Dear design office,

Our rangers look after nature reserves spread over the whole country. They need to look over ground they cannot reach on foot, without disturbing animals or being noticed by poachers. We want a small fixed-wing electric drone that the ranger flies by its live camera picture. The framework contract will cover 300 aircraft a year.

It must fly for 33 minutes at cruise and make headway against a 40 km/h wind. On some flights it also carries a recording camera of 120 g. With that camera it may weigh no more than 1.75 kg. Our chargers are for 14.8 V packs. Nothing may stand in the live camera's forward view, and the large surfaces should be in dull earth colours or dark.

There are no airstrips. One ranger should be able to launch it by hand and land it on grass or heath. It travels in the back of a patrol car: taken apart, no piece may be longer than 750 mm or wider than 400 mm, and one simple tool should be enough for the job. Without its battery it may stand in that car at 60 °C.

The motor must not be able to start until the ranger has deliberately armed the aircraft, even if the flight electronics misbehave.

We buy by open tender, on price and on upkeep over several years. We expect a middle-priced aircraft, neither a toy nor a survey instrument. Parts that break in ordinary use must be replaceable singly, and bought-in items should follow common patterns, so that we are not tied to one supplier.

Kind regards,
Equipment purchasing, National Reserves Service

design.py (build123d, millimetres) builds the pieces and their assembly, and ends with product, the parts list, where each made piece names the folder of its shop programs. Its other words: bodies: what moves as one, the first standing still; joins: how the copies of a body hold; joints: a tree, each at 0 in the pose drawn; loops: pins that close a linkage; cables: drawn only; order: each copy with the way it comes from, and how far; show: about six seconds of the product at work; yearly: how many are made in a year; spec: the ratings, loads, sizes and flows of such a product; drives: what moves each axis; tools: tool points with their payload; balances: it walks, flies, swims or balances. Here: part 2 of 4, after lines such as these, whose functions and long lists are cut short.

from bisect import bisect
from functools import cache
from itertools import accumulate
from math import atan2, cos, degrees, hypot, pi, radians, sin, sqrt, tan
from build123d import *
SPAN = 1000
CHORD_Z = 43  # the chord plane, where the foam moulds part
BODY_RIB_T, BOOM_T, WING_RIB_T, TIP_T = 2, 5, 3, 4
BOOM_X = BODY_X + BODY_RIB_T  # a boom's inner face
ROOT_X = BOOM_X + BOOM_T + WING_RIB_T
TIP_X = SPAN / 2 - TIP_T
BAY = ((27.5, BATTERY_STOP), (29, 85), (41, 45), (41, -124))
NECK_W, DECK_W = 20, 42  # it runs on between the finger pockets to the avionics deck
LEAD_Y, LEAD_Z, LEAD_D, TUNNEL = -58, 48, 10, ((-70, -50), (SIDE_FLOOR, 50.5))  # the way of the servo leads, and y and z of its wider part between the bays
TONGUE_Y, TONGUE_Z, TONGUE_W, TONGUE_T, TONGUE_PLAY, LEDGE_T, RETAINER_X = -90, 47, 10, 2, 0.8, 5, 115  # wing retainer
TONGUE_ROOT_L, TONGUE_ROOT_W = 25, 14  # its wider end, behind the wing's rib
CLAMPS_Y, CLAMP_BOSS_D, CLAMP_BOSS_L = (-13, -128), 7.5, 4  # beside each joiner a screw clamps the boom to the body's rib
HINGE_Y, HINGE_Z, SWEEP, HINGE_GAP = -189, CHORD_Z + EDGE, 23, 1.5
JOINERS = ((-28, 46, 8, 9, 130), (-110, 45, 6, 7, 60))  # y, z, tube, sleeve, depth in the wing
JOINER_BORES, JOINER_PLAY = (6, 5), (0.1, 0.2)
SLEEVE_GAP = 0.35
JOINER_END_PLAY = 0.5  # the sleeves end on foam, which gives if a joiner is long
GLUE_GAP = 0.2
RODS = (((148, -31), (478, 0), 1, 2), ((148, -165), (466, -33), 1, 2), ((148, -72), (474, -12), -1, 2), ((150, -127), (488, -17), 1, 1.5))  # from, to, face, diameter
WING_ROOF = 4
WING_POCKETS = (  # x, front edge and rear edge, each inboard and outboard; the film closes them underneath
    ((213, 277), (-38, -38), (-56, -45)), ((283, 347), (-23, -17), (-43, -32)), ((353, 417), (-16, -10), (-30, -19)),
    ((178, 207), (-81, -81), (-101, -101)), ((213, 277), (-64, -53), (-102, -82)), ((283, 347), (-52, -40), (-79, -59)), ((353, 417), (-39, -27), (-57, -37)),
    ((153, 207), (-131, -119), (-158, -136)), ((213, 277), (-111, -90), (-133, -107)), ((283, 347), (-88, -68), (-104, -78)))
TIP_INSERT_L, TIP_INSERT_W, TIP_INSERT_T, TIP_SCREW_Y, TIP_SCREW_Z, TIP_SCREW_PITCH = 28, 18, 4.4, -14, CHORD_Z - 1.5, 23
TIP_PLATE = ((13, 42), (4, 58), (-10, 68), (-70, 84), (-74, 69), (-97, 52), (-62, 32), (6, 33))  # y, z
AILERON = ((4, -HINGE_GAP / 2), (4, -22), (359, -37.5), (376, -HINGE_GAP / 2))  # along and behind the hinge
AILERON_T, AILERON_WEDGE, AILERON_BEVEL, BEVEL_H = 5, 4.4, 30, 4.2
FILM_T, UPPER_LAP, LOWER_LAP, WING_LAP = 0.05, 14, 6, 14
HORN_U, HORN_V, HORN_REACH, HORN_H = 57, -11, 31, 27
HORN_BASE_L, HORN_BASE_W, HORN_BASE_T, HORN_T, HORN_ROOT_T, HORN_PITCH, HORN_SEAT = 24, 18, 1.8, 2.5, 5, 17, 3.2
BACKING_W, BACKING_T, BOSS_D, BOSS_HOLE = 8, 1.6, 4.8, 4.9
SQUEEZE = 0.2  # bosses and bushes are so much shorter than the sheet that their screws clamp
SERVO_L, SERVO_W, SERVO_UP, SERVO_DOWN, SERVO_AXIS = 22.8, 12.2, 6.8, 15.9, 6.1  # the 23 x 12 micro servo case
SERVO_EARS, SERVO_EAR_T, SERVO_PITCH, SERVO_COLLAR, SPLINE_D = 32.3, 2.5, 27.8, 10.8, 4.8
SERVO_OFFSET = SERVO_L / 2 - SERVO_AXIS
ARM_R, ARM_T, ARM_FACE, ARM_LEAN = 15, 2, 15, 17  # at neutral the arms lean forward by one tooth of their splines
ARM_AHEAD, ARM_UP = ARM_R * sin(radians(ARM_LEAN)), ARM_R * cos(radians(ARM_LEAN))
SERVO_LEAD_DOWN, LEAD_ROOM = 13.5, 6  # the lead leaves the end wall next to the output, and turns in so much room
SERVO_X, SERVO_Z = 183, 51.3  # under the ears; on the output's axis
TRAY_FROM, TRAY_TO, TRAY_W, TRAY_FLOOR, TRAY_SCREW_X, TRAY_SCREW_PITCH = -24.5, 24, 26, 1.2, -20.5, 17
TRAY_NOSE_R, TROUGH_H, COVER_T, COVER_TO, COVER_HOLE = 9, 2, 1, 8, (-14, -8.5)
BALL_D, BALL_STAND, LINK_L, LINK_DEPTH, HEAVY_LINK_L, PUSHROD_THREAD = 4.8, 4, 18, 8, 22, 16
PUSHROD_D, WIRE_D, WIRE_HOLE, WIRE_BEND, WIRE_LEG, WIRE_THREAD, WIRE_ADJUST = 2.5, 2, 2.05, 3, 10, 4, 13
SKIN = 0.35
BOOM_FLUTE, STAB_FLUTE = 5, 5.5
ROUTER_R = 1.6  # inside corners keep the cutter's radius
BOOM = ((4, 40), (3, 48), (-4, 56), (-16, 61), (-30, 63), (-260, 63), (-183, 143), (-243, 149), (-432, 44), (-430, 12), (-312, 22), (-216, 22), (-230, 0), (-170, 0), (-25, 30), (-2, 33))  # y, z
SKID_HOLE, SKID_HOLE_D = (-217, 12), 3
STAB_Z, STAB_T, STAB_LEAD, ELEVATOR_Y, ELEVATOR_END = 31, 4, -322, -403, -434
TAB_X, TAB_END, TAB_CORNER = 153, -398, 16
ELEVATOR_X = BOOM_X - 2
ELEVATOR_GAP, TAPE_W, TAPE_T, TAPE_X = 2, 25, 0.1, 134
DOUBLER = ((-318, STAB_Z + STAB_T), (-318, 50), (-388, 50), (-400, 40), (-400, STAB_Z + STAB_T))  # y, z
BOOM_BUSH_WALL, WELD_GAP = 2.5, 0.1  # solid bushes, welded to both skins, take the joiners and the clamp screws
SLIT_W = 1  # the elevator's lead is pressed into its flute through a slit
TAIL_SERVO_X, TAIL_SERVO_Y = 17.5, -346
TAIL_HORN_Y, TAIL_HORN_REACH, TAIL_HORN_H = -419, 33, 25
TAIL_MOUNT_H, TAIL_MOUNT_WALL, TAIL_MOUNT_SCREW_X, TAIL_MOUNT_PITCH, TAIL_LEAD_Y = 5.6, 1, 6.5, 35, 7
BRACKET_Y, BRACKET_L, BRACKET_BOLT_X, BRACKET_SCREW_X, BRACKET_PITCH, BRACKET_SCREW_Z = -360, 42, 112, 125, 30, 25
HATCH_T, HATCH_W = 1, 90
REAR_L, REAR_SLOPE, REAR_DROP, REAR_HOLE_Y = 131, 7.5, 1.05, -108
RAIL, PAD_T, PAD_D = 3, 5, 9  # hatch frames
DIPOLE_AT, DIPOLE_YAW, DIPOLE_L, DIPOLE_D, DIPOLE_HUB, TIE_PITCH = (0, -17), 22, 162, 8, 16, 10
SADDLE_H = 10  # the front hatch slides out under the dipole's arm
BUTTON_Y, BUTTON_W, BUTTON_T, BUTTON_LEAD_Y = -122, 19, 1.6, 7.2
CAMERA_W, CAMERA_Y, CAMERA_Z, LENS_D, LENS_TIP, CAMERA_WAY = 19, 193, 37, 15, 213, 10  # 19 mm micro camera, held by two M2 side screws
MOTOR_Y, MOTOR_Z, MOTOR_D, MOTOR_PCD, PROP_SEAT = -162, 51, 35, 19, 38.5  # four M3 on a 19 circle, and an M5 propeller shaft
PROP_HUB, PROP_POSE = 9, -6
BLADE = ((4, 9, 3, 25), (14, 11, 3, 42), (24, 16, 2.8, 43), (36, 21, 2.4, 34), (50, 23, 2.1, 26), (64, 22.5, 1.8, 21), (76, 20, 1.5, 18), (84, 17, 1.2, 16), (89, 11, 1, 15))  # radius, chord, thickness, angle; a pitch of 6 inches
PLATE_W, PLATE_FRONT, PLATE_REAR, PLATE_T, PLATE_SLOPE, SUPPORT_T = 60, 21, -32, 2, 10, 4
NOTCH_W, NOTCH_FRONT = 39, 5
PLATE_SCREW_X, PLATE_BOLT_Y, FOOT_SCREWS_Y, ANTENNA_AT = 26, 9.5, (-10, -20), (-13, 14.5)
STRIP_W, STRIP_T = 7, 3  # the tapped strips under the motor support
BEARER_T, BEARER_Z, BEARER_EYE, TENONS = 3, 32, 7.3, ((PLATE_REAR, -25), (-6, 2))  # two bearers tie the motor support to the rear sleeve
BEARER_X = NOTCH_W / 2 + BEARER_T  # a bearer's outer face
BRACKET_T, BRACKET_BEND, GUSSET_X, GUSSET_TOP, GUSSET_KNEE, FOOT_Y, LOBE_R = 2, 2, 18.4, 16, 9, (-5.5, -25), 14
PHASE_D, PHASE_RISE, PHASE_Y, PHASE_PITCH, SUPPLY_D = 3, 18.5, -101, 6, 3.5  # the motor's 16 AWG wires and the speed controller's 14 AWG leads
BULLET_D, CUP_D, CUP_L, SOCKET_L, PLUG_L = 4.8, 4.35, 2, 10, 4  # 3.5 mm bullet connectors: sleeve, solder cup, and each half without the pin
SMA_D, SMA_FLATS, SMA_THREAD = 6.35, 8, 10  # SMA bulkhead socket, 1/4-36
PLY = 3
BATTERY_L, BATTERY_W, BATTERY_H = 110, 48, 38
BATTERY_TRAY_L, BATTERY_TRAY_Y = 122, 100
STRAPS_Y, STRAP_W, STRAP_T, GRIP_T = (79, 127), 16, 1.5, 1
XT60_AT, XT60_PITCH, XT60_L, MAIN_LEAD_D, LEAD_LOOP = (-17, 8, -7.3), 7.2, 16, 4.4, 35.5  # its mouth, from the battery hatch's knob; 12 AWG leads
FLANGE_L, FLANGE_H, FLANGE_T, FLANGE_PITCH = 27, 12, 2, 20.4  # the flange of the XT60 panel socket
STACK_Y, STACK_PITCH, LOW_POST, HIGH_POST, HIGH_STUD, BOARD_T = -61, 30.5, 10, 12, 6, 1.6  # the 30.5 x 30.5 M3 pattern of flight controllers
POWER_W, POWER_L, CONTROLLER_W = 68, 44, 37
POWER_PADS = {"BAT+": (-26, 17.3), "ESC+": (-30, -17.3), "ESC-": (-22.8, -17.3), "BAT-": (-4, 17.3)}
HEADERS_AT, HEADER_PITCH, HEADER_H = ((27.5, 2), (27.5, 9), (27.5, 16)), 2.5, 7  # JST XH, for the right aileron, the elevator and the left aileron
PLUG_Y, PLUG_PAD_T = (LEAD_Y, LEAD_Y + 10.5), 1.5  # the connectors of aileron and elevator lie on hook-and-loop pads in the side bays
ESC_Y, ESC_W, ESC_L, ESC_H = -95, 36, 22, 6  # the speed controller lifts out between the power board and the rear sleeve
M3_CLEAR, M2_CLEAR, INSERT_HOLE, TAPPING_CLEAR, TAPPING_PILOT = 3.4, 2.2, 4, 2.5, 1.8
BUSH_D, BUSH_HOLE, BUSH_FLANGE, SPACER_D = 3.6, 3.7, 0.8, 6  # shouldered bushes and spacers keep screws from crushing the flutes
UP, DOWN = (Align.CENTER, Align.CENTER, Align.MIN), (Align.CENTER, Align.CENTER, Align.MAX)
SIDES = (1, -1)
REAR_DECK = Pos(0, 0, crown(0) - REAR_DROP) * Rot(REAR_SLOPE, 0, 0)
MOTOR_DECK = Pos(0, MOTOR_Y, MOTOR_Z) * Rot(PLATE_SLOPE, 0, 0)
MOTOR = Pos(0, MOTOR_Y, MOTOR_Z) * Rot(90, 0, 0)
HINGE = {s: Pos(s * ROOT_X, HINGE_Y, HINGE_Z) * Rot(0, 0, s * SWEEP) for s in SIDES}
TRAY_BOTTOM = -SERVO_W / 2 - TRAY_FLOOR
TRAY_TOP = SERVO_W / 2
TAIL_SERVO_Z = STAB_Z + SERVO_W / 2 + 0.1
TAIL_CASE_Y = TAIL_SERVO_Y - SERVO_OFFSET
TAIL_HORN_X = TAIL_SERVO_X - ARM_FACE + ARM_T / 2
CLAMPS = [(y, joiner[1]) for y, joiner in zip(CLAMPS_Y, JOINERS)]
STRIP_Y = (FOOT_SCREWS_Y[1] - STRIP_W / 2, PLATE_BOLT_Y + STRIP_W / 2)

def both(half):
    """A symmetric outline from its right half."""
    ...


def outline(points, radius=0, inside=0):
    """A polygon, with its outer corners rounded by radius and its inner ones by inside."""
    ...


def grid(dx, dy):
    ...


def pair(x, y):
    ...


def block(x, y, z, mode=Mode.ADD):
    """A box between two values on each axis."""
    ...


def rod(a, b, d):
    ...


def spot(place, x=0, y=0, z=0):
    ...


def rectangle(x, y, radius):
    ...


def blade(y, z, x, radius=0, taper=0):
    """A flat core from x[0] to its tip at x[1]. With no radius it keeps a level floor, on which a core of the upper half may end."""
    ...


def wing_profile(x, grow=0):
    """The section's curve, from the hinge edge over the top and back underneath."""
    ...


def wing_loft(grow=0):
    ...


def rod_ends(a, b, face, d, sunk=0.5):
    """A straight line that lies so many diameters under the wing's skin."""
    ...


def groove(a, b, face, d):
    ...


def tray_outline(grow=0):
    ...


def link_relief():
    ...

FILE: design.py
@cache
def under_pockets():
    """What opens downward: the tip insert's pocket, and those that lighten the wing."""
    tip = Solid.make_box(TIP_INSERT_W + 0.3, TIP_INSERT_L + 0.6, 10, Plane((TIP_X - TIP_INSERT_W - 0.3, TIP_SCREW_Y - TIP_INSERT_L / 2 - 0.3, TIP_SCREW_Z + TIP_INSERT_T / 2 - 10)))
    with BuildPart() as pockets:
        with BuildSketch():
            for x, front, rear in WING_POCKETS:
                add(outline((*zip(x, front), *zip(x[::-1], rear[::-1])), 3))
        extrude(amount=2 * CHORD_Z)
        add(Pos(0, 0, -WING_ROOF) * wing_loft(), mode=Mode.INTERSECT)
    return [tip, *pockets.solids()]


def wing_slide():
    """The cores that the root's slide carries: the sleeves' holes, the tongue's slot, and the lead's way, which runs on behind the servo tray."""
    out, tray, behind = ROOT_X - 60, SERVO_X + TRAY_FROM + 3, LEAD_Y - TRAY_W / 2 - 0.3
    cores = [rod((out, y, z), (ROOT_X + depth, y, z), sleeve + SLEEVE_GAP) for y, z, _, sleeve, depth in JOINERS]
    slot = blade((TONGUE_Y - TONGUE_ROOT_W / 2 - GLUE_GAP, TONGUE_Y + TONGUE_ROOT_W / 2 + GLUE_GAP), (TONGUE_Z - GLUE_GAP / 2, TONGUE_Z + TONGUE_T + GLUE_GAP / 2), (out, ROOT_X + TONGUE_ROOT_L + 1))
    corners = ((out, LEAD_Y + LEAD_D / 2), (tray, LEAD_Y + LEAD_D / 2), (tray, behind), (SERVO_X - 9, behind), (SERVO_X - 9, behind - LEAD_ROOM), (out, behind - LEAD_ROOM))
    return [*cores, slot, Solid.extrude((Pos(0, 0, SERVO_Z + TRAY_BOTTOM) * outline(corners)).face(), (0, 0, LEAD_D - 0.5))]


@cache
def wing_pocketed():
    """The right wing as its two mould halves form it."""
    with BuildPart() as wing:
        add(wing_loft())
        for spar in RODS:
            add(groove(*spar), mode=Mode.SUBTRACT)
        extrude(Pos(SERVO_X, LEAD_Y, SERVO_Z + TRAY_BOTTOM) * tray_outline(0.3), amount=30, mode=Mode.SUBTRACT)
        extrude(link_relief(), amount=30, mode=Mode.SUBTRACT)
        add(under_pockets(), mode=Mode.SUBTRACT)
    return wing.part


@cache
def make_right_wing():
    with BuildPart() as wing:
        add(wing_pocketed())
        for core in wing_slide():
            add(core, mode=Mode.SUBTRACT)
    return wing.part


@cache
def make_left_wing():
    return mirror(make_right_wing(), Plane.YZ)


def tip_plate_sketch():
    with BuildSketch() as sketch:
        add(outline(TIP_PLATE, inside=ROUTER_R))
        with Locations(*[(TIP_SCREW_Y + s * TIP_SCREW_PITCH / 2, TIP_SCREW_Z) for s in SIDES]):
            Circle(BUSH_HOLE / 2, mode=Mode.SUBTRACT)
    return sketch.sketch


def make_tip_plate():
    return fluted(tip_plate_sketch(), *TIP_FLUTES)


def make_tip_insert():
    with BuildPart() as insert:
        Box(TIP_INSERT_L, TIP_INSERT_T, TIP_INSERT_W, align=DOWN)
        with Locations(*pair(TIP_SCREW_PITCH / 2, 0)):
            Hole(TAPPING_PILOT / 2)
    return insert.part


def aileron_under(v):
    return v, -AILERON_T - v * tan(radians(AILERON_WEDGE))


def aileron_bevel():
    """The upper and the lower edge of the bevel under the hinge."""
    v, z = aileron_under(-HINGE_GAP / 2 - BEVEL_H * tan(radians(AILERON_BEVEL)))
    return (-HINGE_GAP / 2, z + BEVEL_H), (v, z)


@cache
def make_right_aileron():
    rear = AILERON[2][1] - 1
    with BuildPart() as aileron:
        extrude(outline(AILERON), amount=-AILERON_T)
        section = outline(((1, 1), (rear, 1), aileron_under(rear), *aileron_bevel()[::-1], (1, -0.5)))
        extrude(Plane.YZ * section, amount=400, mode=Mode.INTERSECT)
        with BuildSketch(Plane.XY.offset(-HORN_SEAT)):
            with Locations((HORN_U, HORN_V)):
                SlotCenterToCenter(HORN_PITCH, BACKING_W + 1)  # seat of the backing plate
        extrude(amount=-3, mode=Mode.SUBTRACT)
        with Locations(*[(HORN_U + x, HORN_V) for x, _ in pair(HORN_PITCH / 2, 0)]):
            Hole(BOSS_HOLE / 2)
    return aileron.part


def make_left_aileron():
    return mirror(make_right_aileron(), Plane.YZ)


@cache
def make_right_film():
    """One sheet, ironed round the wing as its stressed skin."""
    with BuildPart() as film:
        add(wing_loft(FILM_T))
        add(wing_loft(), mode=Mode.SUBTRACT)
        extrude(Pos(SERVO_X, LEAD_Y, CHORD_Z) * tray_outline(0.3), amount=30, mode=Mode.SUBTRACT)
        extrude(link_relief(), amount=30, mode=Mode.SUBTRACT)
    return film.part


def make_left_film():
    return mirror(make_right_film(), Plane.YZ)


def hinge_section(x):
    """The covered wing's section, one film thicker, with the two strips that run on from it to the aileron."""
    t, gap, (nose, heel), end = FILM_T, HINGE_GAP / 2, aileron_bevel(), aileron_under(-LOWER_LAP)
    lower = ((gap - 2 * t, -t), (t - gap, -t), (t - gap, nose[1]), (heel[0] + t / 2, heel[1] - t), (end[0], end[1] - t), end, heel, nose)
    upper = ((-gap, 0), (-UPPER_LAP, 0), (-UPPER_LAP, t), (0, t))
    hinge = HINGE_Y + (x - ROOT_X) * tan(radians(SWEEP))
    profile = wing_profile(x, 2 * t)
    laps = Wire.make_polygon([profile @ 1, *((x, hinge + v / cos(radians(SWEEP)), HINGE_Z + z) for v, z in lower + upper), profile @ 0], close=False)
    return Face(Wire([profile, *laps.edges()]))


@cache
def make_right_hinge_tape():
    with BuildPart() as tape:
        loft([hinge_section(ROOT_X), hinge_section(TIP_X)], ruled=True)
        with BuildSketch(Plane(HINGE[1])):
            add(outline(((AILERON[0][0], WING_LAP), *AILERON, (AILERON[3][0], WING_LAP))))
            with Locations(*[(HORN_U + x, HORN_V) for x, _ in pair(HORN_PITCH / 2, 0)]):
                Circle(BOSS_HOLE / 2, mode=Mode.SUBTRACT)
        extrude(amount=2 * AILERON_T, both=True, mode=Mode.INTERSECT)
        add(wing_loft(FILM_T), mode=Mode.SUBTRACT)
    return tape.part


def make_left_hinge_tape():
    return mirror(make_right_hinge_tape(), Plane.YZ)


def horn(skew, reach, height, eye=M2_CLEAR):
    """A blade that leans forward and thins toward its eye, on a base that is turned to suit the hinge."""
    with BuildPart() as part:
        with BuildSketch(Plane.YZ):
            Polygon((-7, 1), (7, 1), (reach + 1.8, height - 3), (reach - 2, height + 2.9), (-4.5, 7), align=None)
            with Locations((reach, height)):
                Circle(3.6)
                Circle(eye / 2, mode=Mode.SUBTRACT)
        extrude(amount=HORN_ROOT_T, both=True)
        extrude(outline(both(((HORN_ROOT_T / 2, -9), (HORN_ROOT_T / 2, 12), (HORN_T / 2, reach - 4), (HORN_T / 2, reach + 5)))), amount=2 * height, mode=Mode.INTERSECT)
        with BuildSketch(Plane.XY.rotated((0, 0, skew))):
            add(outline(both(((HORN_BASE_L / 2 - 4, HORN_BASE_W / 2), (HORN_BASE_L / 2, 2), (HORN_BASE_L / 2, -3), (HORN_BASE_L / 2 - 6, -HORN_BASE_W / 2))), 3))
            with Locations(*pair(HORN_PITCH / 2, 0)):
                Circle(TAPPING_CLEAR / 2, mode=Mode.SUBTRACT)
        extrude(amount=HORN_BASE_T)
    return part.part


def make_right_horn():
    return horn(SWEEP, HORN_REACH, HORN_H)


def make_left_horn():
    return horn(-SWEEP, HORN_REACH, HORN_H)


def make_elevator_horn():
    return horn(0, TAIL_HORN_REACH, TAIL_HORN_H, WIRE_HOLE)


def backing_plate(surface):
    """Its bosses stop short of the horn, so that the screws squeeze the surface but cannot crush it."""
    with BuildPart() as plate:
        with BuildSketch():
            SlotCenterToCenter(HORN_PITCH, BACKING_W)
        extrude(amount=-BACKING_T)
        with Locations(*pair(HORN_PITCH / 2, 0)):
            Cylinder(BOSS_D / 2, surface - SQUEEZE, align=UP)
            Hole(TAPPING_PILOT / 2)
    return plate.part


def make_backing_plate():
    return backing_plate(HORN_SEAT)


def make_elevator_backing_plate():
    return backing_plate(STAB_T)


def make_servo_tray():
    with BuildPart() as tray:
        extrude(Pos(0, 0, TRAY_BOTTOM) * tray_outline(), amount=TRAY_TOP - TRAY_BOTTOM)
        floor = (TRAY_BOTTOM + TRAY_FLOOR, 20)
        inside = (-SERVO_L / 2 - 0.3, SERVO_L / 2 + 0.3)
        block((-SERVO_DOWN - 0.3, COVER_TO + 3), inside, floor, Mode.SUBTRACT)
        extrude(Pos(0, 0, floor[0]) * rectangle((0, TRAY_TO - 1.3), inside, TRAY_NOSE_R - 1.3), amount=20, mode=Mode.SUBTRACT)
        block((-0.25, SERVO_EAR_T + 0.25), (-SERVO_EARS / 2 - 0.3, SERVO_EARS / 2 + 0.3), floor, Mode.SUBTRACT)
        block((TRAY_FROM - 1, 0), (-5.5, 5.5), floor, Mode.SUBTRACT)
        block((-SERVO_DOWN - 0.3, -8), (-TRAY_W, TRAY_W), floor, Mode.SUBTRACT)  # the lead's way; through both walls, as one tray serves both wings
        extrude(Pos(0, 0, TRAY_BOTTOM) * rectangle((SERVO_UP, TRAY_TO - 3), (2 - SERVO_L / 2, SERVO_L / 2 - 2), 6), amount=TRAY_FLOOR, mode=Mode.SUBTRACT)
        block((COVER_TO, TRAY_TO), (-TRAY_W, TRAY_W), (TROUGH_H, 20), Mode.SUBTRACT)  # the arm and its link swing over these walls
        with Locations(*[(TRAY_SCREW_X, s * TRAY_SCREW_PITCH / 2, TRAY_TOP) for s in SIDES]):
            Hole(TAPPING_PILOT / 2, 8)
    return tray.part


def servo_cover_sketch():
    with BuildSketch() as sketch:
        add(tray_outline())
        add(rectangle((COVER_TO, 40), (-20, 20), 0), mode=Mode.SUBTRACT)
        with Locations(*[(TRAY_SCREW_X, s * TRAY_SCREW_PITCH / 2) for s in SIDES]):
            Circle(TAPPING_CLEAR / 2, mode=Mode.SUBTRACT)
        with Locations(COVER_HOLE):
            Circle(0.75, mode=Mode.SUBTRACT)
    return sketch.sketch


def make_servo_cover():
    with BuildPart() as cover:
        extrude(servo_cover_sketch(), amount=COVER_T)
    return cover.part


# ================================================================ fluted sheet; each piece lies flat, its flutes along x
def flutes(sketch, pitch, through):
    """The middles of the flutes that a piece spans, one of which lies at y = through."""
    box = sketch.bounding_box()
    return [through + k * pitch for k in range(round((box.min.Y - through) / pitch) - 1, round((box.max.Y - through) / pitch) + 2)]


def fluted(sketch, thickness, pitch, through):
    with BuildPart() as sheet:
        extrude(sketch, amount=thickness)
        with BuildSketch(Plane.YZ):
            with Locations(*[(y, thickness / 2) for y in flutes(sketch, pitch, through)]):
                Rectangle(pitch - SKIN, thickness - 2 * SKIN)
        extrude(amount=SPAN / 2, both=True, mode=Mode.SUBTRACT)
    return sheet.part


BOOM_FLUTES = (BOOM_T, BOOM_FLUTE, STAB_Z + STAB_T / 2)
STAB_FLUTES = (STAB_T, STAB_FLUTE, ELEVATOR_Y + (ELEVATOR_GAP + STAB_FLUTE) / 2 + SKIN)  # a web closes each edge of the hinge gap
ELEVATOR_FLUTES = (STAB_T, STAB_FLUTE, ELEVATOR_Y - (ELEVATOR_GAP + STAB_FLUTE) / 2 - SKIN)
TIP_FLUTES, DOUBLER_FLUTES = (TIP_T, STAB_FLUTE, TIP_SCREW_Z), (STAB_T, STAB_FLUTE, STAB_Z + STAB_T + STAB_FLUTE / 2 + SKIN)
SLIT = (STAB_LEAD + 7, LEAD_Y, BOOM_FLUTES[2])  # from y, to y, at z
STAB_SCREWS = [(x, BRACKET_Y + y) for x, y in grid(2 * BRACKET_SCREW_X, BRACKET_PITCH)]
MOUNT_SCREWS = [(TAIL_MOUNT_SCREW_X, TAIL_CASE_Y + s * TAIL_MOUNT_PITCH / 2) for s in SIDES]


def bush_outline(k, grow=0):
    """It spans a joiner and the clamp screw beside it."""
    y, z, tube, _, _ = JOINERS[k]
    with BuildSketch() as sketch:
        with Locations(((y + CLAMPS_Y[k]) / 2, z)):
            SlotCenterToCenter(abs(y - CLAMPS_Y[k]), tube + 2 * (BOOM_BUSH_WALL + grow))
    return sketch.sketch


def boom_sketch():
    with BuildSketch() as sketch:
        add(outline(BOOM, inside=ROUTER_R))
        for k in (0, 1):
            add(bush_outline(k, WELD_GAP / 2), mode=Mode.SUBTRACT)
        with Locations(SKID_HOLE):
            Circle(SKID_HOLE_D / 2, mode=Mode.SUBTRACT)
        with Locations((LEAD_Y, LEAD_Z - 6)):
            SlotOverall(22, LEAD_D, rotation=90, mode=Mode.SUBTRACT)  # leads cross here, and the elevator's enters its flute
        with Locations((TONGUE_Y, TONGUE_Z + TONGUE_T / 2)):
            SlotOverall(TONGUE_W + 4, TONGUE_T + 2 * TONGUE_PLAY, mode=Mode.SUBTRACT)
        with Locations(((STAB_LEAD + 9 + TAB_END - 2.2) / 2, STAB_Z + STAB_T / 2)):
            SlotOverall(STAB_LEAD + 9 - TAB_END + 2.2, STAB_T + 0.2, mode=Mode.SUBTRACT)
        with Locations(*[(BRACKET_Y + s * BRACKET_PITCH / 2, BRACKET_SCREW_Z) for s in SIDES]):
            Circle(BUSH_HOLE / 2, mode=Mode.SUBTRACT)
    return sketch.sketch


def make_boom():
    with BuildPart() as boom:
        add(fluted(boom_sketch(), *BOOM_FLUTES))
        block(SLIT[:2], (SLIT[2] - SLIT_W / 2, SLIT[2] + SLIT_W / 2), (BOOM_T - 2 * SKIN, BOOM_T), Mode.SUBTRACT)
    return boom.part


def boom_bush_sketch(k):
    y, z, tube, _, _ = JOINERS[k]
    with BuildSketch() as sketch:
        add(bush_outline(k))
        with Locations((y, z)):
            Circle(tube / 2 + 0.1, mode=Mode.SUBTRACT)
        with Locations(CLAMPS[k]):
            Circle(M3_CLEAR / 2 + 0.1, mode=Mode.SUBTRACT)
    return sketch.sketch


def boom_bush(k):
    """It lies in the boom between the two root ribs."""
    with BuildPart() as bush:
        extrude(boom_bush_sketch(k), amount=BOOM_T)
    return bush.part


def make_front_boom_bush():
    return boom_bush(0)


def make_rear_boom_bush():
    return boom_bush(1)


def make_fin_doubler():
    return fluted(outline(DOUBLER), *DOUBLER_FLUTES)


def stabiliser_sketch():
    edge = ((TAB_X, STAB_LEAD), (TAB_X, TAB_END + TAB_CORNER), (BOOM_X + BOOM_T + 1, TAB_END), (ELEVATOR_X, TAB_END), (ELEVATOR_X, ELEVATOR_Y + ELEVATOR_GAP / 2))
    ears = (TAIL_SERVO_X - 5.5, TAIL_SERVO_X + 8)
    window = ((0, 12.5), (ears[0], 12.5), (ears[0], 18), (ears[1], 18), (ears[1], 12.5), (46, 12.5))
    with BuildSketch() as sketch:
        add(outline(both(edge), inside=ROUTER_R))
        add(outline([(x, TAIL_CASE_Y + s * y) for s in SIDES for x, y in window[::s]], ROUTER_R), mode=Mode.SUBTRACT)
        with Locations(*STAB_SCREWS, *MOUNT_SCREWS):
            Circle(BUSH_HOLE / 2, mode=Mode.SUBTRACT)
        with Locations(*pair(BRACKET_BOLT_X, BRACKET_Y)):
            Circle(SPACER_D / 2 + 0.2, mode=Mode.SUBTRACT)
    return sketch.sketch


def make_stabiliser():
    return fluted(stabiliser_sketch(), *STAB_FLUTES)


def elevator_sketch():
    with BuildSketch() as sketch:
        add(rectangle((-ELEVATOR_X, ELEVATOR_X), (ELEVATOR_END, ELEVATOR_Y - ELEVATOR_GAP / 2), 0))
        with Locations(*[(TAIL_HORN_X + s * HORN_PITCH / 2, TAIL_HORN_Y) for s in SIDES]):
            Circle(BOSS_HOLE / 2, mode=Mode.SUBTRACT)
    return sketch.sketch


def make_elevator():
    return fluted(elevator_sketch(), *ELEVATOR_FLUTES)


def make_elevator_tape():
    """One strip lies over the gap; the other climbs into it from underneath to meet the first."""
    t, gap, under = TAPE_T, ELEVATOR_GAP / 2, TAPE_W / 2 - STAB_T
    with BuildPart() as tape:
        with BuildSketch(Plane.YZ):
            add(outline(both(((TAPE_W / 2, t), (TAPE_W / 2, 0), (gap, 0), (gap, -STAB_T), (under, -STAB_T), (under, -STAB_T - t), (gap - t, -STAB_T - t), (gap - t, -t)))))
        extrude(amount=TAPE_X, both=True)
    return tape.part


def make_tail_bracket():
    """Its origin lies in the corner between fin and stabiliser; it reaches inboard along -x."""
    bolt, screw, low = BRACKET_BOLT_X - BOOM_X, BRACKET_SCREW_X - BOOM_X, BRACKET_SCREW_Z - STAB_Z
    with BuildPart() as bracket:
        extrude(outline(((0, -BRACKET_L / 2), (0, BRACKET_L / 2), (screw - 4, BRACKET_L / 2), (bolt - 8, 6), (bolt - 8, -6), (screw - 4, -BRACKET_L / 2)), 1), amount=-1.6)
        extrude(outline(((-4, -11), (-4, 11), (screw + 2, 11), (bolt + 6, 3), (bolt + 6, -3), (screw + 2, -11)), 2), amount=-2, mode=Mode.SUBTRACT)
        block((-1.6, 0), (-BRACKET_PITCH / 2, BRACKET_PITCH / 2), (low - 3, 0))
        for s in SIDES:
            y = s * BRACKET_PITCH / 2
            block((-7.5, 0), (y - 3, y + 3), (low - 3, 0))
            add(rod((0, y, low), (-8, y, low), TAPPING_PILOT), mode=Mode.SUBTRACT)
            with Locations((screw, y)):
                Cylinder(2.6, 6.5, align=DOWN)
                Hole(TAPPING_PILOT / 2)
        with Locations((bolt, 0)):
            Cylinder(PAD_D / 2 - 0.5, PAD_T, align=DOWN)
            Hole(INSERT_HOLE / 2)
    return bracket.part


def make_tail_servo_mount():
    """A shallow pan under the stabiliser's window. Its origin lies on its rim, below the middle of the servo's ears."""
    screw, axis, side = TAIL_MOUNT_SCREW_X - TAIL_SERVO_X, TAIL_SERVO_Z - STAB_Z, TAIL_MOUNT_PITCH / 2 + 2.8
    pan = lambda inset: rectangle((-TAIL_SERVO_X - 1.5 + inset, 30 - inset), (inset - 14, 14 - inset), 3 - inset)
    with BuildPart() as mount:
        extrude(pan(0), amount=-TAIL_MOUNT_H)
        extrude(pan(TAIL_MOUNT_WALL), amount=TAIL_MOUNT_WALL - TAIL_MOUNT_H, mode=Mode.SUBTRACT)
        block((28, 32), (TAIL_LEAD_Y - 2, TAIL_LEAD_Y + 2), (-3, 1), Mode.SUBTRACT)  # the lead's way
        for s in SIDES:
            block((0, 7), (s * (SERVO_L / 2 + 0.3), s * 17), (-TAIL_MOUNT_H, axis + 4))
            block((screw, 2), (s * (SERVO_L / 2 + 2), s * (side - 3)), (-TAIL_MOUNT_H, 0))  # a beam from the post to its screw
            add(rod((-1, s * SERVO_PITCH / 2, axis), (8, s * SERVO_PITCH / 2, axis), TAPPING_PILOT), mode=Mode.SUBTRACT)
            with Locations((screw, s * TAIL_MOUNT_PITCH / 2)):
                Box(5.2, 5.2, TAIL_MOUNT_H, align=DOWN)
                Hole(TAPPING_PILOT / 2)
    return mount.part

# ================================================================ motor mount
def motor_plate_sketch(keyed=False):
    with BuildSketch() as sketch:
        add(outline(both(((PLATE_W / 2, PLATE_FRONT), (PLATE_W / 2, PLATE_REAR), (NOTCH_W / 2, PLATE_REAR), (NOTCH_W / 2, NOTCH_FRONT))), 2, 2))
        with Locations(*[at for y in (PLATE_BOLT_Y, *FOOT_SCREWS_Y) for at in pair(PLATE_SCREW_X, y)]):
            Circle(M3_CLEAR / 2, mode=Mode.SUBTRACT)
        with Locations((12, ANTENNA_AT[1] - 1.5)):
            RectangleRounded(13, 7, 1, mode=Mode.SUBTRACT)  # cooling air leaves here
        for s in SIDES * keyed:
            for rear, front in TENONS:
                add(rectangle((s * (NOTCH_W / 2 - 1), s * (BEARER_X + 0.1)), (rear - 0.1, front + 0.1), 0), mode=Mode.SUBTRACT)
        with Locations(ANTENNA_AT):
            if keyed:  # holds the SMA socket's hexagon while its nut is tightened
                RegularPolygon(SMA_FLATS / 2 + 0.2, 6, major_radius=False, mode=Mode.SUBTRACT)
            else:
                Circle(SMA_D / 2 + 0.15, mode=Mode.SUBTRACT)
    return sketch.sketch


def make_motor_plate():
    with BuildPart() as plate:
        extrude(motor_plate_sketch(), amount=PLATE_T)
    return plate.part


def make_motor_support():
    with BuildPart() as support:
        extrude(motor_plate_sketch(keyed=True), amount=SUPPORT_T)
    return support.part


def nut_strip_sketch():
    return rectangle((-STRIP_W / 2, STRIP_W / 2), STRIP_Y, 2)


def make_nut_strip():
    """It spreads the pull of three screws over the plywood."""
    with BuildPart() as strip:
        extrude(nut_strip_sketch(), amount=STRIP_T)
        with Locations(*[(0, y, STRIP_T) for y in (PLATE_BOLT_Y, *FOOT_SCREWS_Y)]):
            Hole(1.5)
    return strip.part


def bearer_sketch():
    """It stands on edge: x is the aircraft's y, y its z. Two tenons rise through the motor support, which thrusts against its shoulder."""
    y, z, _, sleeve, _ = JOINERS[1]
    top, seat, ((tail, a), (b, c)) = -PLATE_T, -PLATE_T - SUPPORT_T, TENONS
    edge = ((tail, seat - 4.5), (tail, top), (a, top), (a, seat), (b, seat), (b, top), (c, top), (c, seat), (PLATE_FRONT + 0.1, seat), (PLATE_FRONT + 0.1, -0.5))
    frame = spot(REAR_DECK, 0, -REAR_L - 1.5, -RAIL - 0.5)[1:]
    arm = ((frame[0], frame[1] + 3), frame, (y, z + BEARER_EYE), (y, z - BEARER_EYE), (BAY[-1][1], BEARER_Z), (MOTOR_Y, BEARER_Z))
    with BuildSketch() as sketch:
        add(outline((*(spot(MOTOR_DECK, 0, *at)[1:] for at in edge), *arm)))
        with Locations((y, z)):
            Circle(BEARER_EYE)
            Circle((sleeve + 2 * GLUE_GAP) / 2, mode=Mode.SUBTRACT)
    return sketch.sketch


def make_motor_bearer():
    with BuildPart() as bearer:
        extrude(bearer_sketch(), amount=BEARER_T)
    return bearer.part


# The bracket stands in the motor's frame: the motor's face on z = 0, a gusset bent aft on each side, and a foot bent outward from each gusset.
BEND_OUTSIDE = BRACKET_BEND + BRACKET_T
FOOT_X = GUSSET_X + BEND_OUTSIDE  # where a foot's flat begins


def gusset_foot(y):
    """The point aft of and above the motor's axis where the foot's bend leaves the gusset, over the plate's station y."""
    _, up, aft = spot(MOTOR.inverse() * MOTOR_DECK, 0, y, BEND_OUTSIDE)
    return aft, up


GUSSET_LOW = BEND_OUTSIDE / cos(radians(PLATE_SLOPE)) - BRACKET_BEND * tan(radians(PLATE_SLOPE))
GUSSET = ((BRACKET_BEND, GUSSET_LOW), gusset_foot(FOOT_Y[1]), (gusset_foot(FOOT_Y[1])[0], gusset_foot(FOOT_Y[1])[1] + 3), (GUSSET_KNEE, GUSSET_TOP), (BRACKET_BEND, GUSSET_TOP))  # aft, up


def bracket_face_sketch():
    half = GUSSET_X - BRACKET_BEND
    with BuildSketch() as sketch:
        add(outline(both(((half, GUSSET_TOP), (half, GUSSET_LOW), (LOBE_R, GUSSET_LOW), (LOBE_R, -7), (8, 1 - LOBE_R))), inside=1))
        Circle(4.5, mode=Mode.SUBTRACT)
        with PolarLocations(MOTOR_PCD / 2, 4, 45):  # motor flange: four M3 on a 19 circle
            Circle(M3_CLEAR / 2, mode=Mode.SUBTRACT)
    return sketch.sketch


def make_motor_bracket():
    deck = MOTOR.inverse() * MOTOR_DECK
    with BuildPart() as bracket:
        extrude(bracket_face_sketch(), amount=-BRACKET_T)
        for s in SIDES:
            root = Plane.YZ.offset(s * (GUSSET_X - BRACKET_BEND)) * rectangle((GUSSET_LOW, GUSSET_TOP), (-BRACKET_T, 0), 0)
            revolve(root, Axis((s * (GUSSET_X - BRACKET_BEND), 0, BRACKET_BEND), (0, -s, 0)), 90)
            extrude(Plane.YZ.offset(s * GUSSET_X) * outline([(up, aft) for aft, up in GUSSET]), amount=s * BRACKET_T)
            root = deck * Pos(0, 0, BEND_OUTSIDE) * rectangle((s * GUSSET_X, s * (GUSSET_X + BRACKET_T)), FOOT_Y, 0)
            revolve(root, Axis(spot(deck, s * FOOT_X, 0, BEND_OUTSIDE), deck.y_axis.direction * -s), 90)
            with BuildSketch(Plane(deck)):
                add(rectangle((s * FOOT_X, s * PLATE_W / 2), FOOT_Y, 0))
                with Locations(*[(s * PLATE_SCREW_X, y) for y in FOOT_SCREWS_Y]):
                    Circle(M3_CLEAR / 2, mode=Mode.SUBTRACT)
            extrude(amount=BRACKET_T)
    return bracket.part


# ================================================================ bought: stock, linkage and servos
def tube(outer, bore, length, tip=0.2, mouth=0):
    with BuildPart() as part:
        Cylinder(outer / 2, length)
        if tip:
            chamfer(part.edges().filter_by(GeomType.CIRCLE), tip)
        if bore:
            Hole(bore / 2)
        if mouth:
            chamfer(part.edges().filter_by(GeomType.CIRCLE).group_by(SortBy.RADIUS)[0], mouth)
    return part.part


def make_joiner(k):
    _, _, d, _, depth = JOINERS[k]
    return tube(d, JOINER_BORES[k], 2 * (ROOT_X + depth - JOINER_END_PLAY), tip=0.4)


def make_sleeve(k, length):
    _, _, d, outer, _ = JOINERS[k]
    return tube(outer, d + JOINER_PLAY[k], length, tip=0, mouth=0.3)


def make_spar_rod(k):
    a, b = rod_ends(*RODS[k])
    return tube(RODS[k][3], 0, int((b - a).length))


def make_servo_case():
    """Micro servo: the ears' underside on z = 0, the output on the z axis, the lead out of the end wall toward x."""
    with BuildPart() as case:
        with Locations((-SERVO_OFFSET, 0, -SERVO_DOWN)):
            Box(SERVO_L, SERVO_W, SERVO_UP + SERVO_DOWN, align=UP)
        fillet(case.edges().filter_by(Axis.Z), 0.6)
        for z in (3.6, -12):  # seams between lid, middle and floor
            with BuildSketch(Plane.XY.offset(z)):
                with Locations((-SERVO_OFFSET, 0)):
                    Rectangle(SERVO_L + 1, SERVO_W + 1)
                    Rectangle(SERVO_L - 0.5, SERVO_W - 0.5, mode=Mode.SUBTRACT)
            extrude(amount=0.3, mode=Mode.SUBTRACT)
        with BuildSketch():
            with Locations((-SERVO_OFFSET, 0)):
                RectangleRounded(SERVO_EARS, SERVO_W, 1)
                with Locations(*pair(SERVO_PITCH / 2, 0)):
                    Circle(1.15, mode=Mode.SUBTRACT)
        extrude(amount=SERVO_EAR_T)
        block((0, SERVO_AXIS + 0.8), (-2.5, 2.5), (-SERVO_LEAD_DOWN - 1, -SERVO_LEAD_DOWN + 1))  # the lead's boot
        Cylinder(5.8, SERVO_COLLAR, align=UP)
        with Locations((-6.6, 0)):
            Cylinder(2.8, SERVO_COLLAR, align=UP)
        with Locations((0, 0, SERVO_COLLAR)):
            Hole(SPLINE_D / 2 + 0.05, 6)
    return case.part


def make_servo_arm():
    """The output shaft with its splined arm, which points along y."""
    with BuildPart() as arm:
        with Locations((0, 0, SERVO_COLLAR - 5.9)):
            Cylinder(SPLINE_D / 2, 7, align=UP)
        with Locations((0, 0, ARM_FACE)):
            Cylinder(3.6, ARM_FACE - SERVO_COLLAR - 0.2, align=DOWN)
            Cylinder(1.8, 1, align=UP)
        with BuildSketch(Plane.XY.offset(ARM_FACE)):
            Polygon(*both(((3.2, 0), (2.5, ARM_R))), align=None)
            with Locations((0, ARM_R)):
                Circle(2.5)
                Circle(WIRE_HOLE / 2, mode=Mode.SUBTRACT)
            with Locations((0, ARM_R - 4.5)):
                Circle(0.75, mode=Mode.SUBTRACT)
        extrude(amount=ARM_T, dir=(0, 0, -1))
    return arm.part


def make_link_ball():
    """The ball's centre is the origin, and its M2 stud points down."""
    with BuildPart() as ball:
        Sphere(BALL_D / 2)
        Cylinder(1.1, BALL_STAND, align=DOWN)
        with BuildSketch(Plane.XY.offset(-BALL_STAND)):
            RegularPolygon(2, 6, major_radius=False)
        extrude(amount=1)
        with Locations((0, 0, -BALL_STAND)):
            Cylinder(1, 5, align=DOWN)
    return ball.part


def link_socket(heavy, bore=PUSHROD_D):
    """The eye lies round the origin, and the shank points along x."""
    with BuildPart() as link:
        Cylinder(3.6, 2.8)
        block((0, 8), (-2, 2), (-1.4, 1.4))
        if heavy:
            extrude(Plane.YZ.offset(7) * rectangle((-3.5, 3.5), (-3.3, 5.5), 1.5), amount=HEAVY_LINK_L - 7)
        else:
            add(rod((6, 0, 0), (LINK_L, 0, 0), 4.2))
        Sphere(BALL_D / 2 + 0.04, mode=Mode.SUBTRACT)
        add(rod((LINK_L - LINK_DEPTH - 1.5, 0, 0), (HEAVY_LINK_L + 1, 0, 0), bore), mode=Mode.SUBTRACT)
    return link.part


def make_arm_link():
    return link_socket(True)


def make_horn_link():
    return link_socket(False)


def make_elevator_link():
    return link_socket(False, WIRE_D)


def servo_place(s):
    return Location(Plane((s * SERVO_X, LEAD_Y - SERVO_OFFSET, SERVO_Z), (0, -1, 0), (s, 0, 0)))


def upright(at, s):
    """A frame at a point, with z along the span and y upward."""
    return Location(Plane(at, (0, s, 0), (s, 0, 0)))


def horn_place(s):
    return HINGE[s] * Pos(s * HORN_U, HORN_V, FILM_T)


def arm_ball(s):
    return Vector(s * (SERVO_X + ARM_FACE + BALL_STAND), LEAD_Y - SERVO_OFFSET + ARM_AHEAD, SERVO_Z + ARM_UP)


def horn_ball(s):
    return horn_place(s).position + Vector(s * (HORN_T / 2 + BALL_STAND), HORN_REACH, HORN_H)


def link_place(at, toward, s):
    along = (toward - at).normalized()
    return Location(Plane(at, along, Vector(s, 0, 0) - along * (s * along.X)))


PUSHROD_L = round((horn_ball(1) - arm_ball(1)).length - 2 * (LINK_L - LINK_DEPTH))
TAIL_AXIS = Vector(TAIL_SERVO_X, TAIL_SERVO_Y, TAIL_SERVO_Z)
TAIL_SERVO = Location(Plane(TAIL_AXIS, (0, 1, 0), (-1, 0, 0)))
TAIL_HORN = Pos(TAIL_HORN_X, TAIL_HORN_Y, STAB_Z + STAB_T + TAPE_T)
TAIL_BALL = TAIL_AXIS + Vector(-ARM_FACE - BALL_STAND, ARM_AHEAD, ARM_UP)
WIRE_TO = Vector(TAIL_BALL.X, TAIL_HORN_Y + TAIL_HORN_REACH, TAIL_HORN.position.Z + TAIL_HORN_H)
WIRE_L = round((WIRE_TO - TAIL_BALL).length - (LINK_L - LINK_DEPTH))


def make_pushrod():
    with BuildPart() as pushrod:
        Cylinder(PUSHROD_D / 2, PUSHROD_L)
    return pushrod.part


def make_elevator_rod():
    """A wire along x. One end is bent toward z and takes a nut; the other screws into the ball link, which sets its length."""
    with BuildPart() as wire:
        with BuildLine() as path:
            FilletPolyline((0, 0, WIRE_LEG), (0, 0, 0), (WIRE_L, 0, 0), radius=WIRE_BEND)
        with BuildSketch(Plane.XY.offset(WIRE_LEG)):
            Circle(WIRE_D / 2)
        sweep(path=path.line)
    return wire.part


# ================================================================ bought: motor and propeller, in the motor's frame
BEARINGS_Z, TUBE_TOP, STACK_Z, RING_Z = (1.5, 19), 24, (9.5, 21.5), (6, 23)  # the motor's inside


def make_motor_base():
    with BuildPart() as base:
        Cylinder(MOTOR_D / 2 - 0.5, 4.5, align=UP)
        chamfer(base.edges().sort_by(Axis.Z)[0], 1)
        with PolarLocations(13, 4):
            Cylinder(2.8, 10, mode=Mode.SUBTRACT)  # cooling holes
        block((-1.5 * PHASE_D - 1, 1.5 * PHASE_D + 1), (MOTOR_D / 2 - 1.5, PHASE_RISE + 2), (1, 4.5))  # the wires leave at the rim, in a sleeve that turns them forward
        Cylinder(6.5, TUBE_TOP, align=UP)
        Cylinder(4.5, TUBE_TOP, align=UP, mode=Mode.SUBTRACT)
        for z0, z1 in ((0, BEARINGS_Z[0] + 5), (BEARINGS_Z[1], TUBE_TOP)):  # seats of two 685 bearings
            add(rod((0, 0, z0), (0, 0, z1), 11), mode=Mode.SUBTRACT)
        with PolarLocations(MOTOR_PCD / 2, 4, 45):
            Cylinder(1.5, 10, mode=Mode.SUBTRACT)
    return base.part


def make_motor_stator():
    with BuildPart() as stator:
        with BuildSketch(Plane.XY.offset(STACK_Z[0])):
            Circle(14)
            Circle(13, mode=Mode.SUBTRACT)
            with PolarLocations(13.5, 12, 15):
                Rectangle(3, 1.5, mode=Mode.SUBTRACT)
            Circle(8.2)
            Circle(6.5, mode=Mode.SUBTRACT)
        extrude(amount=STACK_Z[1] - STACK_Z[0])
        with PolarLocations(7.8, 12):  # twelve wound teeth
            add(Solid.extrude((Plane.YZ * Pos(0, sum(STACK_Z) / 2) * rectangle((-1.9, 1.9), (-8.5, 8.5), 1.8)).face(), (5.4, 0, 0)))
    return stator.part


def make_motor_bearing():
    with BuildPart() as bearing:
        Cylinder(5.5, 5, align=UP)
        Hole(2.52)
        for z in (0, 4.7):  # shields
            with BuildSketch(Plane.XY.offset(z)):
                Circle(4.7)
                Circle(3.4, mode=Mode.SUBTRACT)
            extrude(amount=0.3, mode=Mode.SUBTRACT)
    return bearing.part


def make_motor_ring():
    with BuildPart() as ring:
        with BuildSketch(Plane.XY.offset(RING_Z[0])):
            Circle(MOTOR_D / 2)
            Circle(MOTOR_D / 2 - 1.3, mode=Mode.SUBTRACT)
        extrude(amount=RING_Z[1] - RING_Z[0])
        chamfer(ring.edges().group_by(Axis.Z)[0].sort_by(SortBy.RADIUS)[-1], 0.8)
        with PolarLocations(15.4, 14), Locations((0, 0, sum(STACK_Z) / 2)):
            Box(2.2, 5, 12.5)  # magnets
    return ring.part


def make_motor_cap():
    r, z = MOTOR_D / 2, RING_Z[1]
    with BuildPart() as cap:
        with BuildSketch(Plane.XZ):
            Polygon((r - 1.5, z), (r, z), (r, z + 2.5), (r - 3, z + 6), (8, z + 9.5), (2.5, z + 9.5), (2.5, z + 4), (7, z + 5.5), (r - 4, z + 3.5), (r - 1.5, z + 1.8), align=None)
        revolve(axis=Axis.Z)
        with BuildSketch(Plane.XY.offset(z)):
            with PolarLocations(0, 8):
                add(outline(((9.3, -2.6), (15, -4.9), (15.7, 0), (15, 4.9), (9.3, 2.6)), 1))  # windows between eight spokes
        extrude(amount=12, mode=Mode.SUBTRACT)
    return cap.part


def make_motor_shaft():
    with BuildPart() as shaft:
        add(rod((0, 0, 0.3), (0, 0, PROP_SEAT + 20), 5))
        add(rod((0, 0, 0.3), (0, 0, BEARINGS_Z[0] - 0.1), 7))  # retaining clip
        add(rod((0, 0, TUBE_TOP + 0.1), (0, 0, RING_Z[1] + 4), 6.5))
        add(rod((0, 0, RING_Z[1] + 9.5), (0, 0, PROP_SEAT), 15))  # the propeller's seat
        chamfer(shaft.edges().sort_by(Axis.Z)[-1], 0.5)
    return shaft.part


def make_propeller():
    """A left-handed 7 x 6 inch pusher; the hub's middle is the origin, and the air leaves along z."""
    with BuildPart() as blade:
        for r, chord, thick, angle in BLADE:
            with BuildSketch(Plane.YZ.offset(r)):
                with BuildLine():
                    nose, tail, back, face = (Vector(u * chord, v * thick).rotate(Axis.Z, -angle) for u, v in ((0.45, 0.4), (-0.55, 0.4), (0, -0.7), (0, 0.3)))
                    ThreePointArc(nose, back, tail)
                    ThreePointArc(tail, face, nose)
                make_face()
        loft()
    with BuildPart() as propeller:
        Cylinder(7.5, PROP_HUB)
        with PolarLocations(0, 2):
            add(blade.part)
        Hole(2.55)
    return propeller.part


# ================================================================ bought: electrics
def make_camera():
    """The origin lies on the lens's axis, between the side screws."""
    with BuildPart() as camera:
        extrude(Plane.XZ.offset(-7) * rectangle((-CAMERA_W / 2, CAMERA_W / 2), (-CAMERA_W / 2, CAMERA_W / 2), 1.5), amount=14)
        add(rod((0, 7, 0), (0, 11, 0), 12))
        add(rod((0, 11, 0), (0, LENS_TIP - CAMERA_Y, 0), LENS_D))
        chamfer(camera.edges().sort_by(Axis.Y)[-1], 1.5)
        add(rod((0, LENS_TIP - CAMERA_Y - 0.8, 0), (0, LENS_TIP, 0), 10), mode=Mode.SUBTRACT)
        for s in SIDES:
            add(rod((s * 5.5, 0, 0), (s * 10, 0, 0), 2), mode=Mode.SUBTRACT)
    return camera.part


def make_battery():
    with BuildPart() as battery:
        Box(BATTERY_W, BATTERY_L, BATTERY_H, align=UP)
        fillet(battery.edges().filter_by(Axis.Y), 3)
        end, x = -BATTERY_L / 2, XT60_AT[0] + LEAD_LOOP
        block((x - 5, x + 5), (end, end + 5), (BATTERY_H - 6, BATTERY_H + 10))  # the leads are folded forward under the wrap
        block((-19, -4), (end - 4, end), (BATTERY_H - 17, BATTERY_H - 11))  # balance socket, JST XH
    return battery.part


def make_battery_strap():
    inside = PLY + GRIP_T + BATTERY_H
    with BuildPart() as strap:
        with BuildSketch(Plane.XZ):
            with Locations((0, inside / 2)):
                RectangleRounded(BATTERY_W + 2 * STRAP_T, inside + 2 * STRAP_T, STRAP_T + 0.1)
                RectangleRounded(BATTERY_W, inside, 0.1, mode=Mode.SUBTRACT)
        extrude(amount=STRAP_W / 2, both=True)
    return strap.part


def make_grip_pad():
    with BuildPart() as pad:
        Box(BATTERY_W - 6, STRAP_W, GRIP_T, align=UP)
    return pad.part


def make_connector_pad():
    with BuildPart() as pad:
        Box(16, 9, PLUG_PAD_T, align=UP)
    return pad.part


def make_bullet_socket():
    """The sleeved female half of a 3.5 mm bullet connector; the halves meet on z = 0."""
    with BuildPart() as socket:
        Cylinder(BULLET_D / 2, SOCKET_L - CUP_L, align=DOWN)
        Cylinder(CUP_D / 2, SOCKET_L, align=DOWN)
        Cylinder(1.75, 7.8, align=DOWN, mode=Mode.SUBTRACT)
    return socket.part


def make_bullet_plug():
    with BuildPart() as plug:
        Cylinder(BULLET_D / 2, PLUG_L - CUP_L, align=UP)
        Cylinder(CUP_D / 2, PLUG_L, align=UP)
        Cylinder(1.77, 7.5, align=DOWN)
    return plug.part


def xt60(grow=0):
    """The keyed section of an XT60 connector's tongue."""
    return Plane.XZ * outline(((-6.7 - grow, -3 - grow), (4.7, -3 - grow), (6.7 + grow, -1), (6.7 + grow, 1), (4.7, 3 + grow), (-6.7 - grow, 3 + grow)))


def make_battery_plug():
    with BuildPart() as plug:
        extrude(xt60(1), amount=XT60_L, dir=(0, 1, 0))
        extrude(xt60(0.02), amount=7.5, dir=(0, -1, 0))
    return plug.part


def make_battery_socket():
    with BuildPart() as socket:
        extrude(xt60(1), amount=XT60_L, dir=(0, -1, 0))
        with BuildSketch(Plane.XZ):
            RectangleRounded(FLANGE_L, FLANGE_H, 3)
            with Locations(*pair(FLANGE_PITCH / 2, 0)):
                Circle(TAPPING_CLEAR / 2, mode=Mode.SUBTRACT)
        extrude(amount=FLANGE_T)
        extrude(xt60(), amount=8, dir=(0, -1, 0), mode=Mode.SUBTRACT)
    return socket.part


def make_flight_controller():
    with BuildPart() as board:
        with BuildSketch():
            RectangleRounded(CONTROLLER_W, CONTROLLER_W, 3)
            with Locations(*grid(STACK_PITCH, STACK_PITCH)):
                Circle(1.6, mode=Mode.SUBTRACT)
        extrude(amount=BOARD_T)
        for x, y, w, l, h in ((-2, 0, 10, 10, 1.5), (7, 3, 3, 3, 1), (7, -3, 2.5, 2, 1), (-2, 9, 3.2, 2.5, 0.9)):  # processor, gyro, barometer, crystal
            block((x - w / 2, x + w / 2), (y - l / 2, y + l / 2), (1, BOARD_T + h))
        for turn in (0, 90, 180, 270):  # keyed sockets, 1.0 pitch
            with Locations(Rot(0, 0, turn)):
                block((CONTROLLER_W / 2 - 4.5, CONTROLLER_W / 2), (-10, 10), (1, BOARD_T + 3.2))
        block((-7, 7), (-7, 7), (-1.8, 1))  # log card
    return board.part


def make_speed_controller():
    with BuildPart() as esc:
        Box(ESC_W, ESC_L, ESC_H, align=UP)
        fillet(esc.edges().filter_by(Axis.X), 1.5)
        with Locations((4, 4, ESC_H)), GridLocations(3, 0, 5, 1):
            Box(1.2, 11, 4, align=UP)  # heat sink, its fins along the air's way
        add(rod((-17, 6.5, ESC_H + 2), (-5, 6.5, ESC_H + 2), 7))  # capacitor
        block((12.5, 17), (3, 9), (ESC_H - 1, ESC_H + 3))  # keyed socket for the throttle's lead
        with Locations((0, PHASE_Y - ESC_Y, ESC_H)), GridLocations(PHASE_PITCH, 0, 3, 1):
            Hole(BULLET_D / 2 + 0.05, ESC_H - 0.8)  # the motor's sockets are soldered to its board
    return esc.part


def module(w, l, h, top):
    """A small board with a screening can or patch aerial on it."""
    with BuildPart() as part:
        extrude(rectangle((-w / 2, w / 2), (-l / 2, l / 2), 1.5), amount=h - top)
        Box(w - 4, l - 4, h, align=UP)
    return part.part


def make_video_transmitter():
    with BuildPart() as transmitter:
        extrude(rectangle((-13.5, 13.5), (-12, 12), 1.5), amount=6)
        with Locations((0, 0, 6)), GridLocations(3.3, 0, 8, 1):
            Box(1, 24, 7, align=UP)  # heat sink, its fins along the air's way from the hatch's inlet to the outlet in the floor
    return transmitter.part


def make_receiver():
    return module(18, 11, 4, 2)


def make_satellite_module():
    return module(20, 20, 8, 4)


def make_antenna_socket():
    """SMA bulkhead socket; z = 0 bears under the motor plate."""
    with BuildPart() as socket:
        with BuildSketch():
            RegularPolygon(SMA_FLATS / 2, 6, major_radius=False)
        extrude(amount=-2)
        Cylinder(2, 4, align=DOWN)
        Cylinder(SMA_D / 2, SMA_THREAD, align=UP)
    return socket.part


def make_video_antenna():
    """A right-angled SMA plug, a stiff stem and a round head."""
    knee, way = Vector(0, 0, 10), Vector(-0.95, -0.17, 0.26)
    with BuildPart() as antenna:
        with BuildSketch():
            RegularPolygon(SMA_FLATS / 2, 6, major_radius=False)
        extrude(amount=7)
        Cylinder(3.2, 13, align=UP)
        add(rod(knee, knee + way * 26, 5))
        head = rod(knee + way * 22, knee + way * 44, 17)
        add(head.fillet(5, head.edges().filter_by(GeomType.CIRCLE)))
        Cylinder(SMA_D / 2, 6, align=UP, mode=Mode.SUBTRACT)
    return antenna.part


def make_dipole():
    with BuildPart() as dipole:
        z = DIPOLE_D / 2
        add(rod((-DIPOLE_HUB / 2, 0, z), (DIPOLE_HUB / 2, 0, z), DIPOLE_D))
        add(rod((-DIPOLE_L / 2, 0, z), (DIPOLE_L / 2, 0, z), 1.5))
        for s in SIDES:
            add(rod((s * 64, 0, z), (s * 68, 0, z), 2.4))
    return dipole.part


def make_antenna_tie():
    with BuildPart() as tie:
        with BuildSketch(Plane.YZ):
            for grow, mode in ((1.4, Mode.ADD), (0, Mode.SUBTRACT)):
                r = DIPOLE_D / 2 + grow
                with Locations((0, DIPOLE_D / 2)):
                    Circle(r, mode=mode)
                add(rectangle((-r, r), (-SADDLE_H - HATCH_T - grow, DIPOLE_D / 2), 0), mode=mode)
        extrude(amount=1.3, both=True)
    return tie.part


def make_arming_button():
    with BuildPart() as button:
        Cylinder(5.5, 2.5, align=UP)
        Cylinder(2.5, 3.6, align=UP)
    return button.part


def make_servo_header():
    """JST XH, three poles: a shroud with two keyways in one wall."""
    with BuildPart() as header:
        block((-4.95, 4.95), (-3.4, 2.35), (0, HEADER_H))
        block((-4.1, 4.1), (-2.6, 1.55), (2, HEADER_H), Mode.SUBTRACT)
        for s in SIDES:
            block((s * 1.9, s * 3.1), (0, 3), (3, HEADER_H), Mode.SUBTRACT)
        with GridLocations(HEADER_PITCH, 0, 3, 1):
            Box(0.64, 0.64, HEADER_H - 1, align=UP)
    return header.part


def make_header_plug():
    """Its mouth lies on z = 0, and its two ribs latch in the keyways."""
    with BuildPart() as plug:
        block((-4.12, 4.12), (-2.62, 1.57), (0, 7.5))
        for s in SIDES:
            block((s * 2.1, s * 2.9), (0, 2.2), (1.5, 7.5))
        with GridLocations(HEADER_PITCH, 0, 3, 1):
            Box(0.6, 0.6, 5, align=UP, mode=Mode.SUBTRACT)
    return plug.part


def make_servo_plug():
    """Keyed by two bevelled corners; its mouth lies on z = 0."""
    with BuildPart() as plug:
        extrude(outline(both(((3.9, -1.22), (3.9, 0.6), (3.3, 1.22)))), amount=14)
        with GridLocations(2.54, 0, 3, 1):
            Box(0.6, 0.6, 7, align=UP, mode=Mode.SUBTRACT)
    return plug.part


def make_servo_socket():
    """The shroud of an extension lead, round a plug that stands on z = 0."""
    with BuildPart() as socket:
        block((-4.8, 4.8), (-2, 2), (-8, 8))
        extrude(outline(both(((3.88, -1.2), (3.88, 0.6), (3.28, 1.2)))), amount=8, mode=Mode.SUBTRACT)
    return socket.part


# ================================================================ trays and boards
def battery_tray_sketch():
    with BuildSketch() as sketch:
        RectangleRounded(BATTERY_W, BATTERY_TRAY_L, 4)
        edges = [-BATTERY_TRAY_L / 2 + 5, *(y - BATTERY_TRAY_Y + k * STRAP_W / 2 for y in STRAPS_Y for k in (-1, 1)), BATTERY_TRAY_L / 2 - 5]
        for window in zip(edges[::2], edges[1::2]):
            add(rectangle((6 - BATTERY_W / 2, BATTERY_W / 2 - 6), window, 4), mode=Mode.SUBTRACT)
    return sketch.sketch


def make_battery_tray():
    with BuildPart() as tray:
        extrude(battery_tray_sketch(), amount=PLY)
    return tray.part


def avionics_deck_sketch():
    with BuildSketch() as sketch:
        RectangleRounded(DECK_W, DECK_W, 4)
        Circle(11, mode=Mode.SUBTRACT)
        with Locations(*grid(STACK_PITCH, STACK_PITCH)):
            Circle(M3_CLEAR / 2, mode=Mode.SUBTRACT)
    return sketch.sketch


def make_avionics_deck():
    with BuildPart() as deck:
        extrude(avionics_deck_sketch(), amount=PLY)
    return deck.part


def make_power_board():
    with BuildPart() as board:
        with BuildSketch():
            RectangleRounded(POWER_W, POWER_L, 2)
            with Locations(*grid(STACK_PITCH, STACK_PITCH)):
                Circle(1.6, mode=Mode.SUBTRACT)
            with Locations(*POWER_PADS.values()):
                Circle(2.2, mode=Mode.SUBTRACT)
        extrude(amount=BOARD_T)
    return board.part


def make_button_board():
    with BuildPart() as board:
        with BuildSketch():
            RectangleRounded(BUTTON_W, BUTTON_W, 1)
        extrude(amount=BUTTON_T)
    return board.part


# ================================================================ bought: fasteners
def screw(d, length, head, height, drive):
    with BuildPart() as part:
        Cylinder(head / 2, height, align=UP)
        fillet(part.edges().sort_by(Axis.Z)[-1], 0.8 * height)
        Cylinder(d / 2, length, align=DOWN)
        chamfer(part.edges().sort_by(Axis.Z)[0], 0.12 * d)
        with BuildSketch(Plane.XY.offset(height)):
            if drive == "hex":
                RegularPolygon(d / 3, 6, major_radius=False)
            else:
                Rectangle(d, 0.5)
                Rectangle(0.5, d)
        extrude(amount=-0.6 * height, mode=Mode.SUBTRACT)
    return part.part


def make_button_screw(length):
    return screw(3, length, 5.7, 1.65, "hex")


def make_tapping_screw(length):
    return screw(2.2, length, 4.2, 1.8, "cross")


def make_camera_screw():
    return screw(2, 5, 4, 1.6, "cross")


def hexagon(d, flats, height):
    with BuildPart() as part:
        with BuildSketch():
            RegularPolygon(flats / 2, 6, major_radius=False)
            Circle(d / 2, mode=Mode.SUBTRACT)
        extrude(amount=height)
    return part.part


def lock_nut(d, flats, metal, height):
    """A nut with a nylon ring."""
    with BuildPart() as nut:
        add(hexagon(d, flats, metal))
        Cylinder(0.47 * flats, height, align=UP)
        Hole(d / 2)
    return nut.part


def make_propeller_nut():
    with BuildPart() as nut:
        add(hexagon(5, 11, 6.5))
        Cylinder(7.5, 1.6, align=UP)
        Cylinder(4.8, 9, align=UP)
        fillet(nut.edges().group_by(Axis.Z)[-1], 1.5)
        Hole(2.5)
    return nut.part


def ring(bore, outer, height, align=UP):
    with BuildPart() as part:
        Cylinder(outer / 2, height, align=align)
        Hole(bore / 2)
    return part.part


def make_bush(length):
    """Its shoulder bears on z = 0."""
    with BuildPart() as bush:
        Cylinder(3.5, BUSH_FLANGE, align=UP)
        Cylinder(BUSH_D / 2, length - SQUEEZE, align=DOWN)
        Hole(1.2)
    return bush.part


def make_high_standoff():
    with BuildPart() as standoff:
        add(hexagon(3, 5.5, HIGH_POST))
        add(rod((0, 0, -HIGH_STUD), (0, 0, HIGH_POST - 6), 3))
    return standoff.part


def make_thumb_stud(length):
    """The steel screw that a knob is moulded round."""
    with BuildPart() as stud:
        with BuildSketch(Plane.XY.offset(1)):
            RegularPolygon(2.75, 6, major_radius=False)
        extrude(amount=2)
        add(rod((0, 0, 1), (0, 0, -length), 3))
    return stud.part


def make_thumb_screw(head, height):
    with BuildPart() as knob:
        Cylinder(head / 2, height, align=UP)
        chamfer(knob.edges().sort_by(Axis.Z)[-1], 1)
        with Locations((0, 0, 2)), PolarLocations(head / 2, 12):
            Cylinder(0.6, height, align=UP, mode=Mode.SUBTRACT)
        add(make_thumb_stud(1), mode=Mode.SUBTRACT)
        with Locations((0, 0, height)):
            Hole(head / 5, 1)
    return knob.part


# ================================================================ where things stand
FLIP = Rot(180, 0, 0)
ALONG_X = Rot(0, 90, 0)
ALONG_Y = Rot(90, 0, 0)
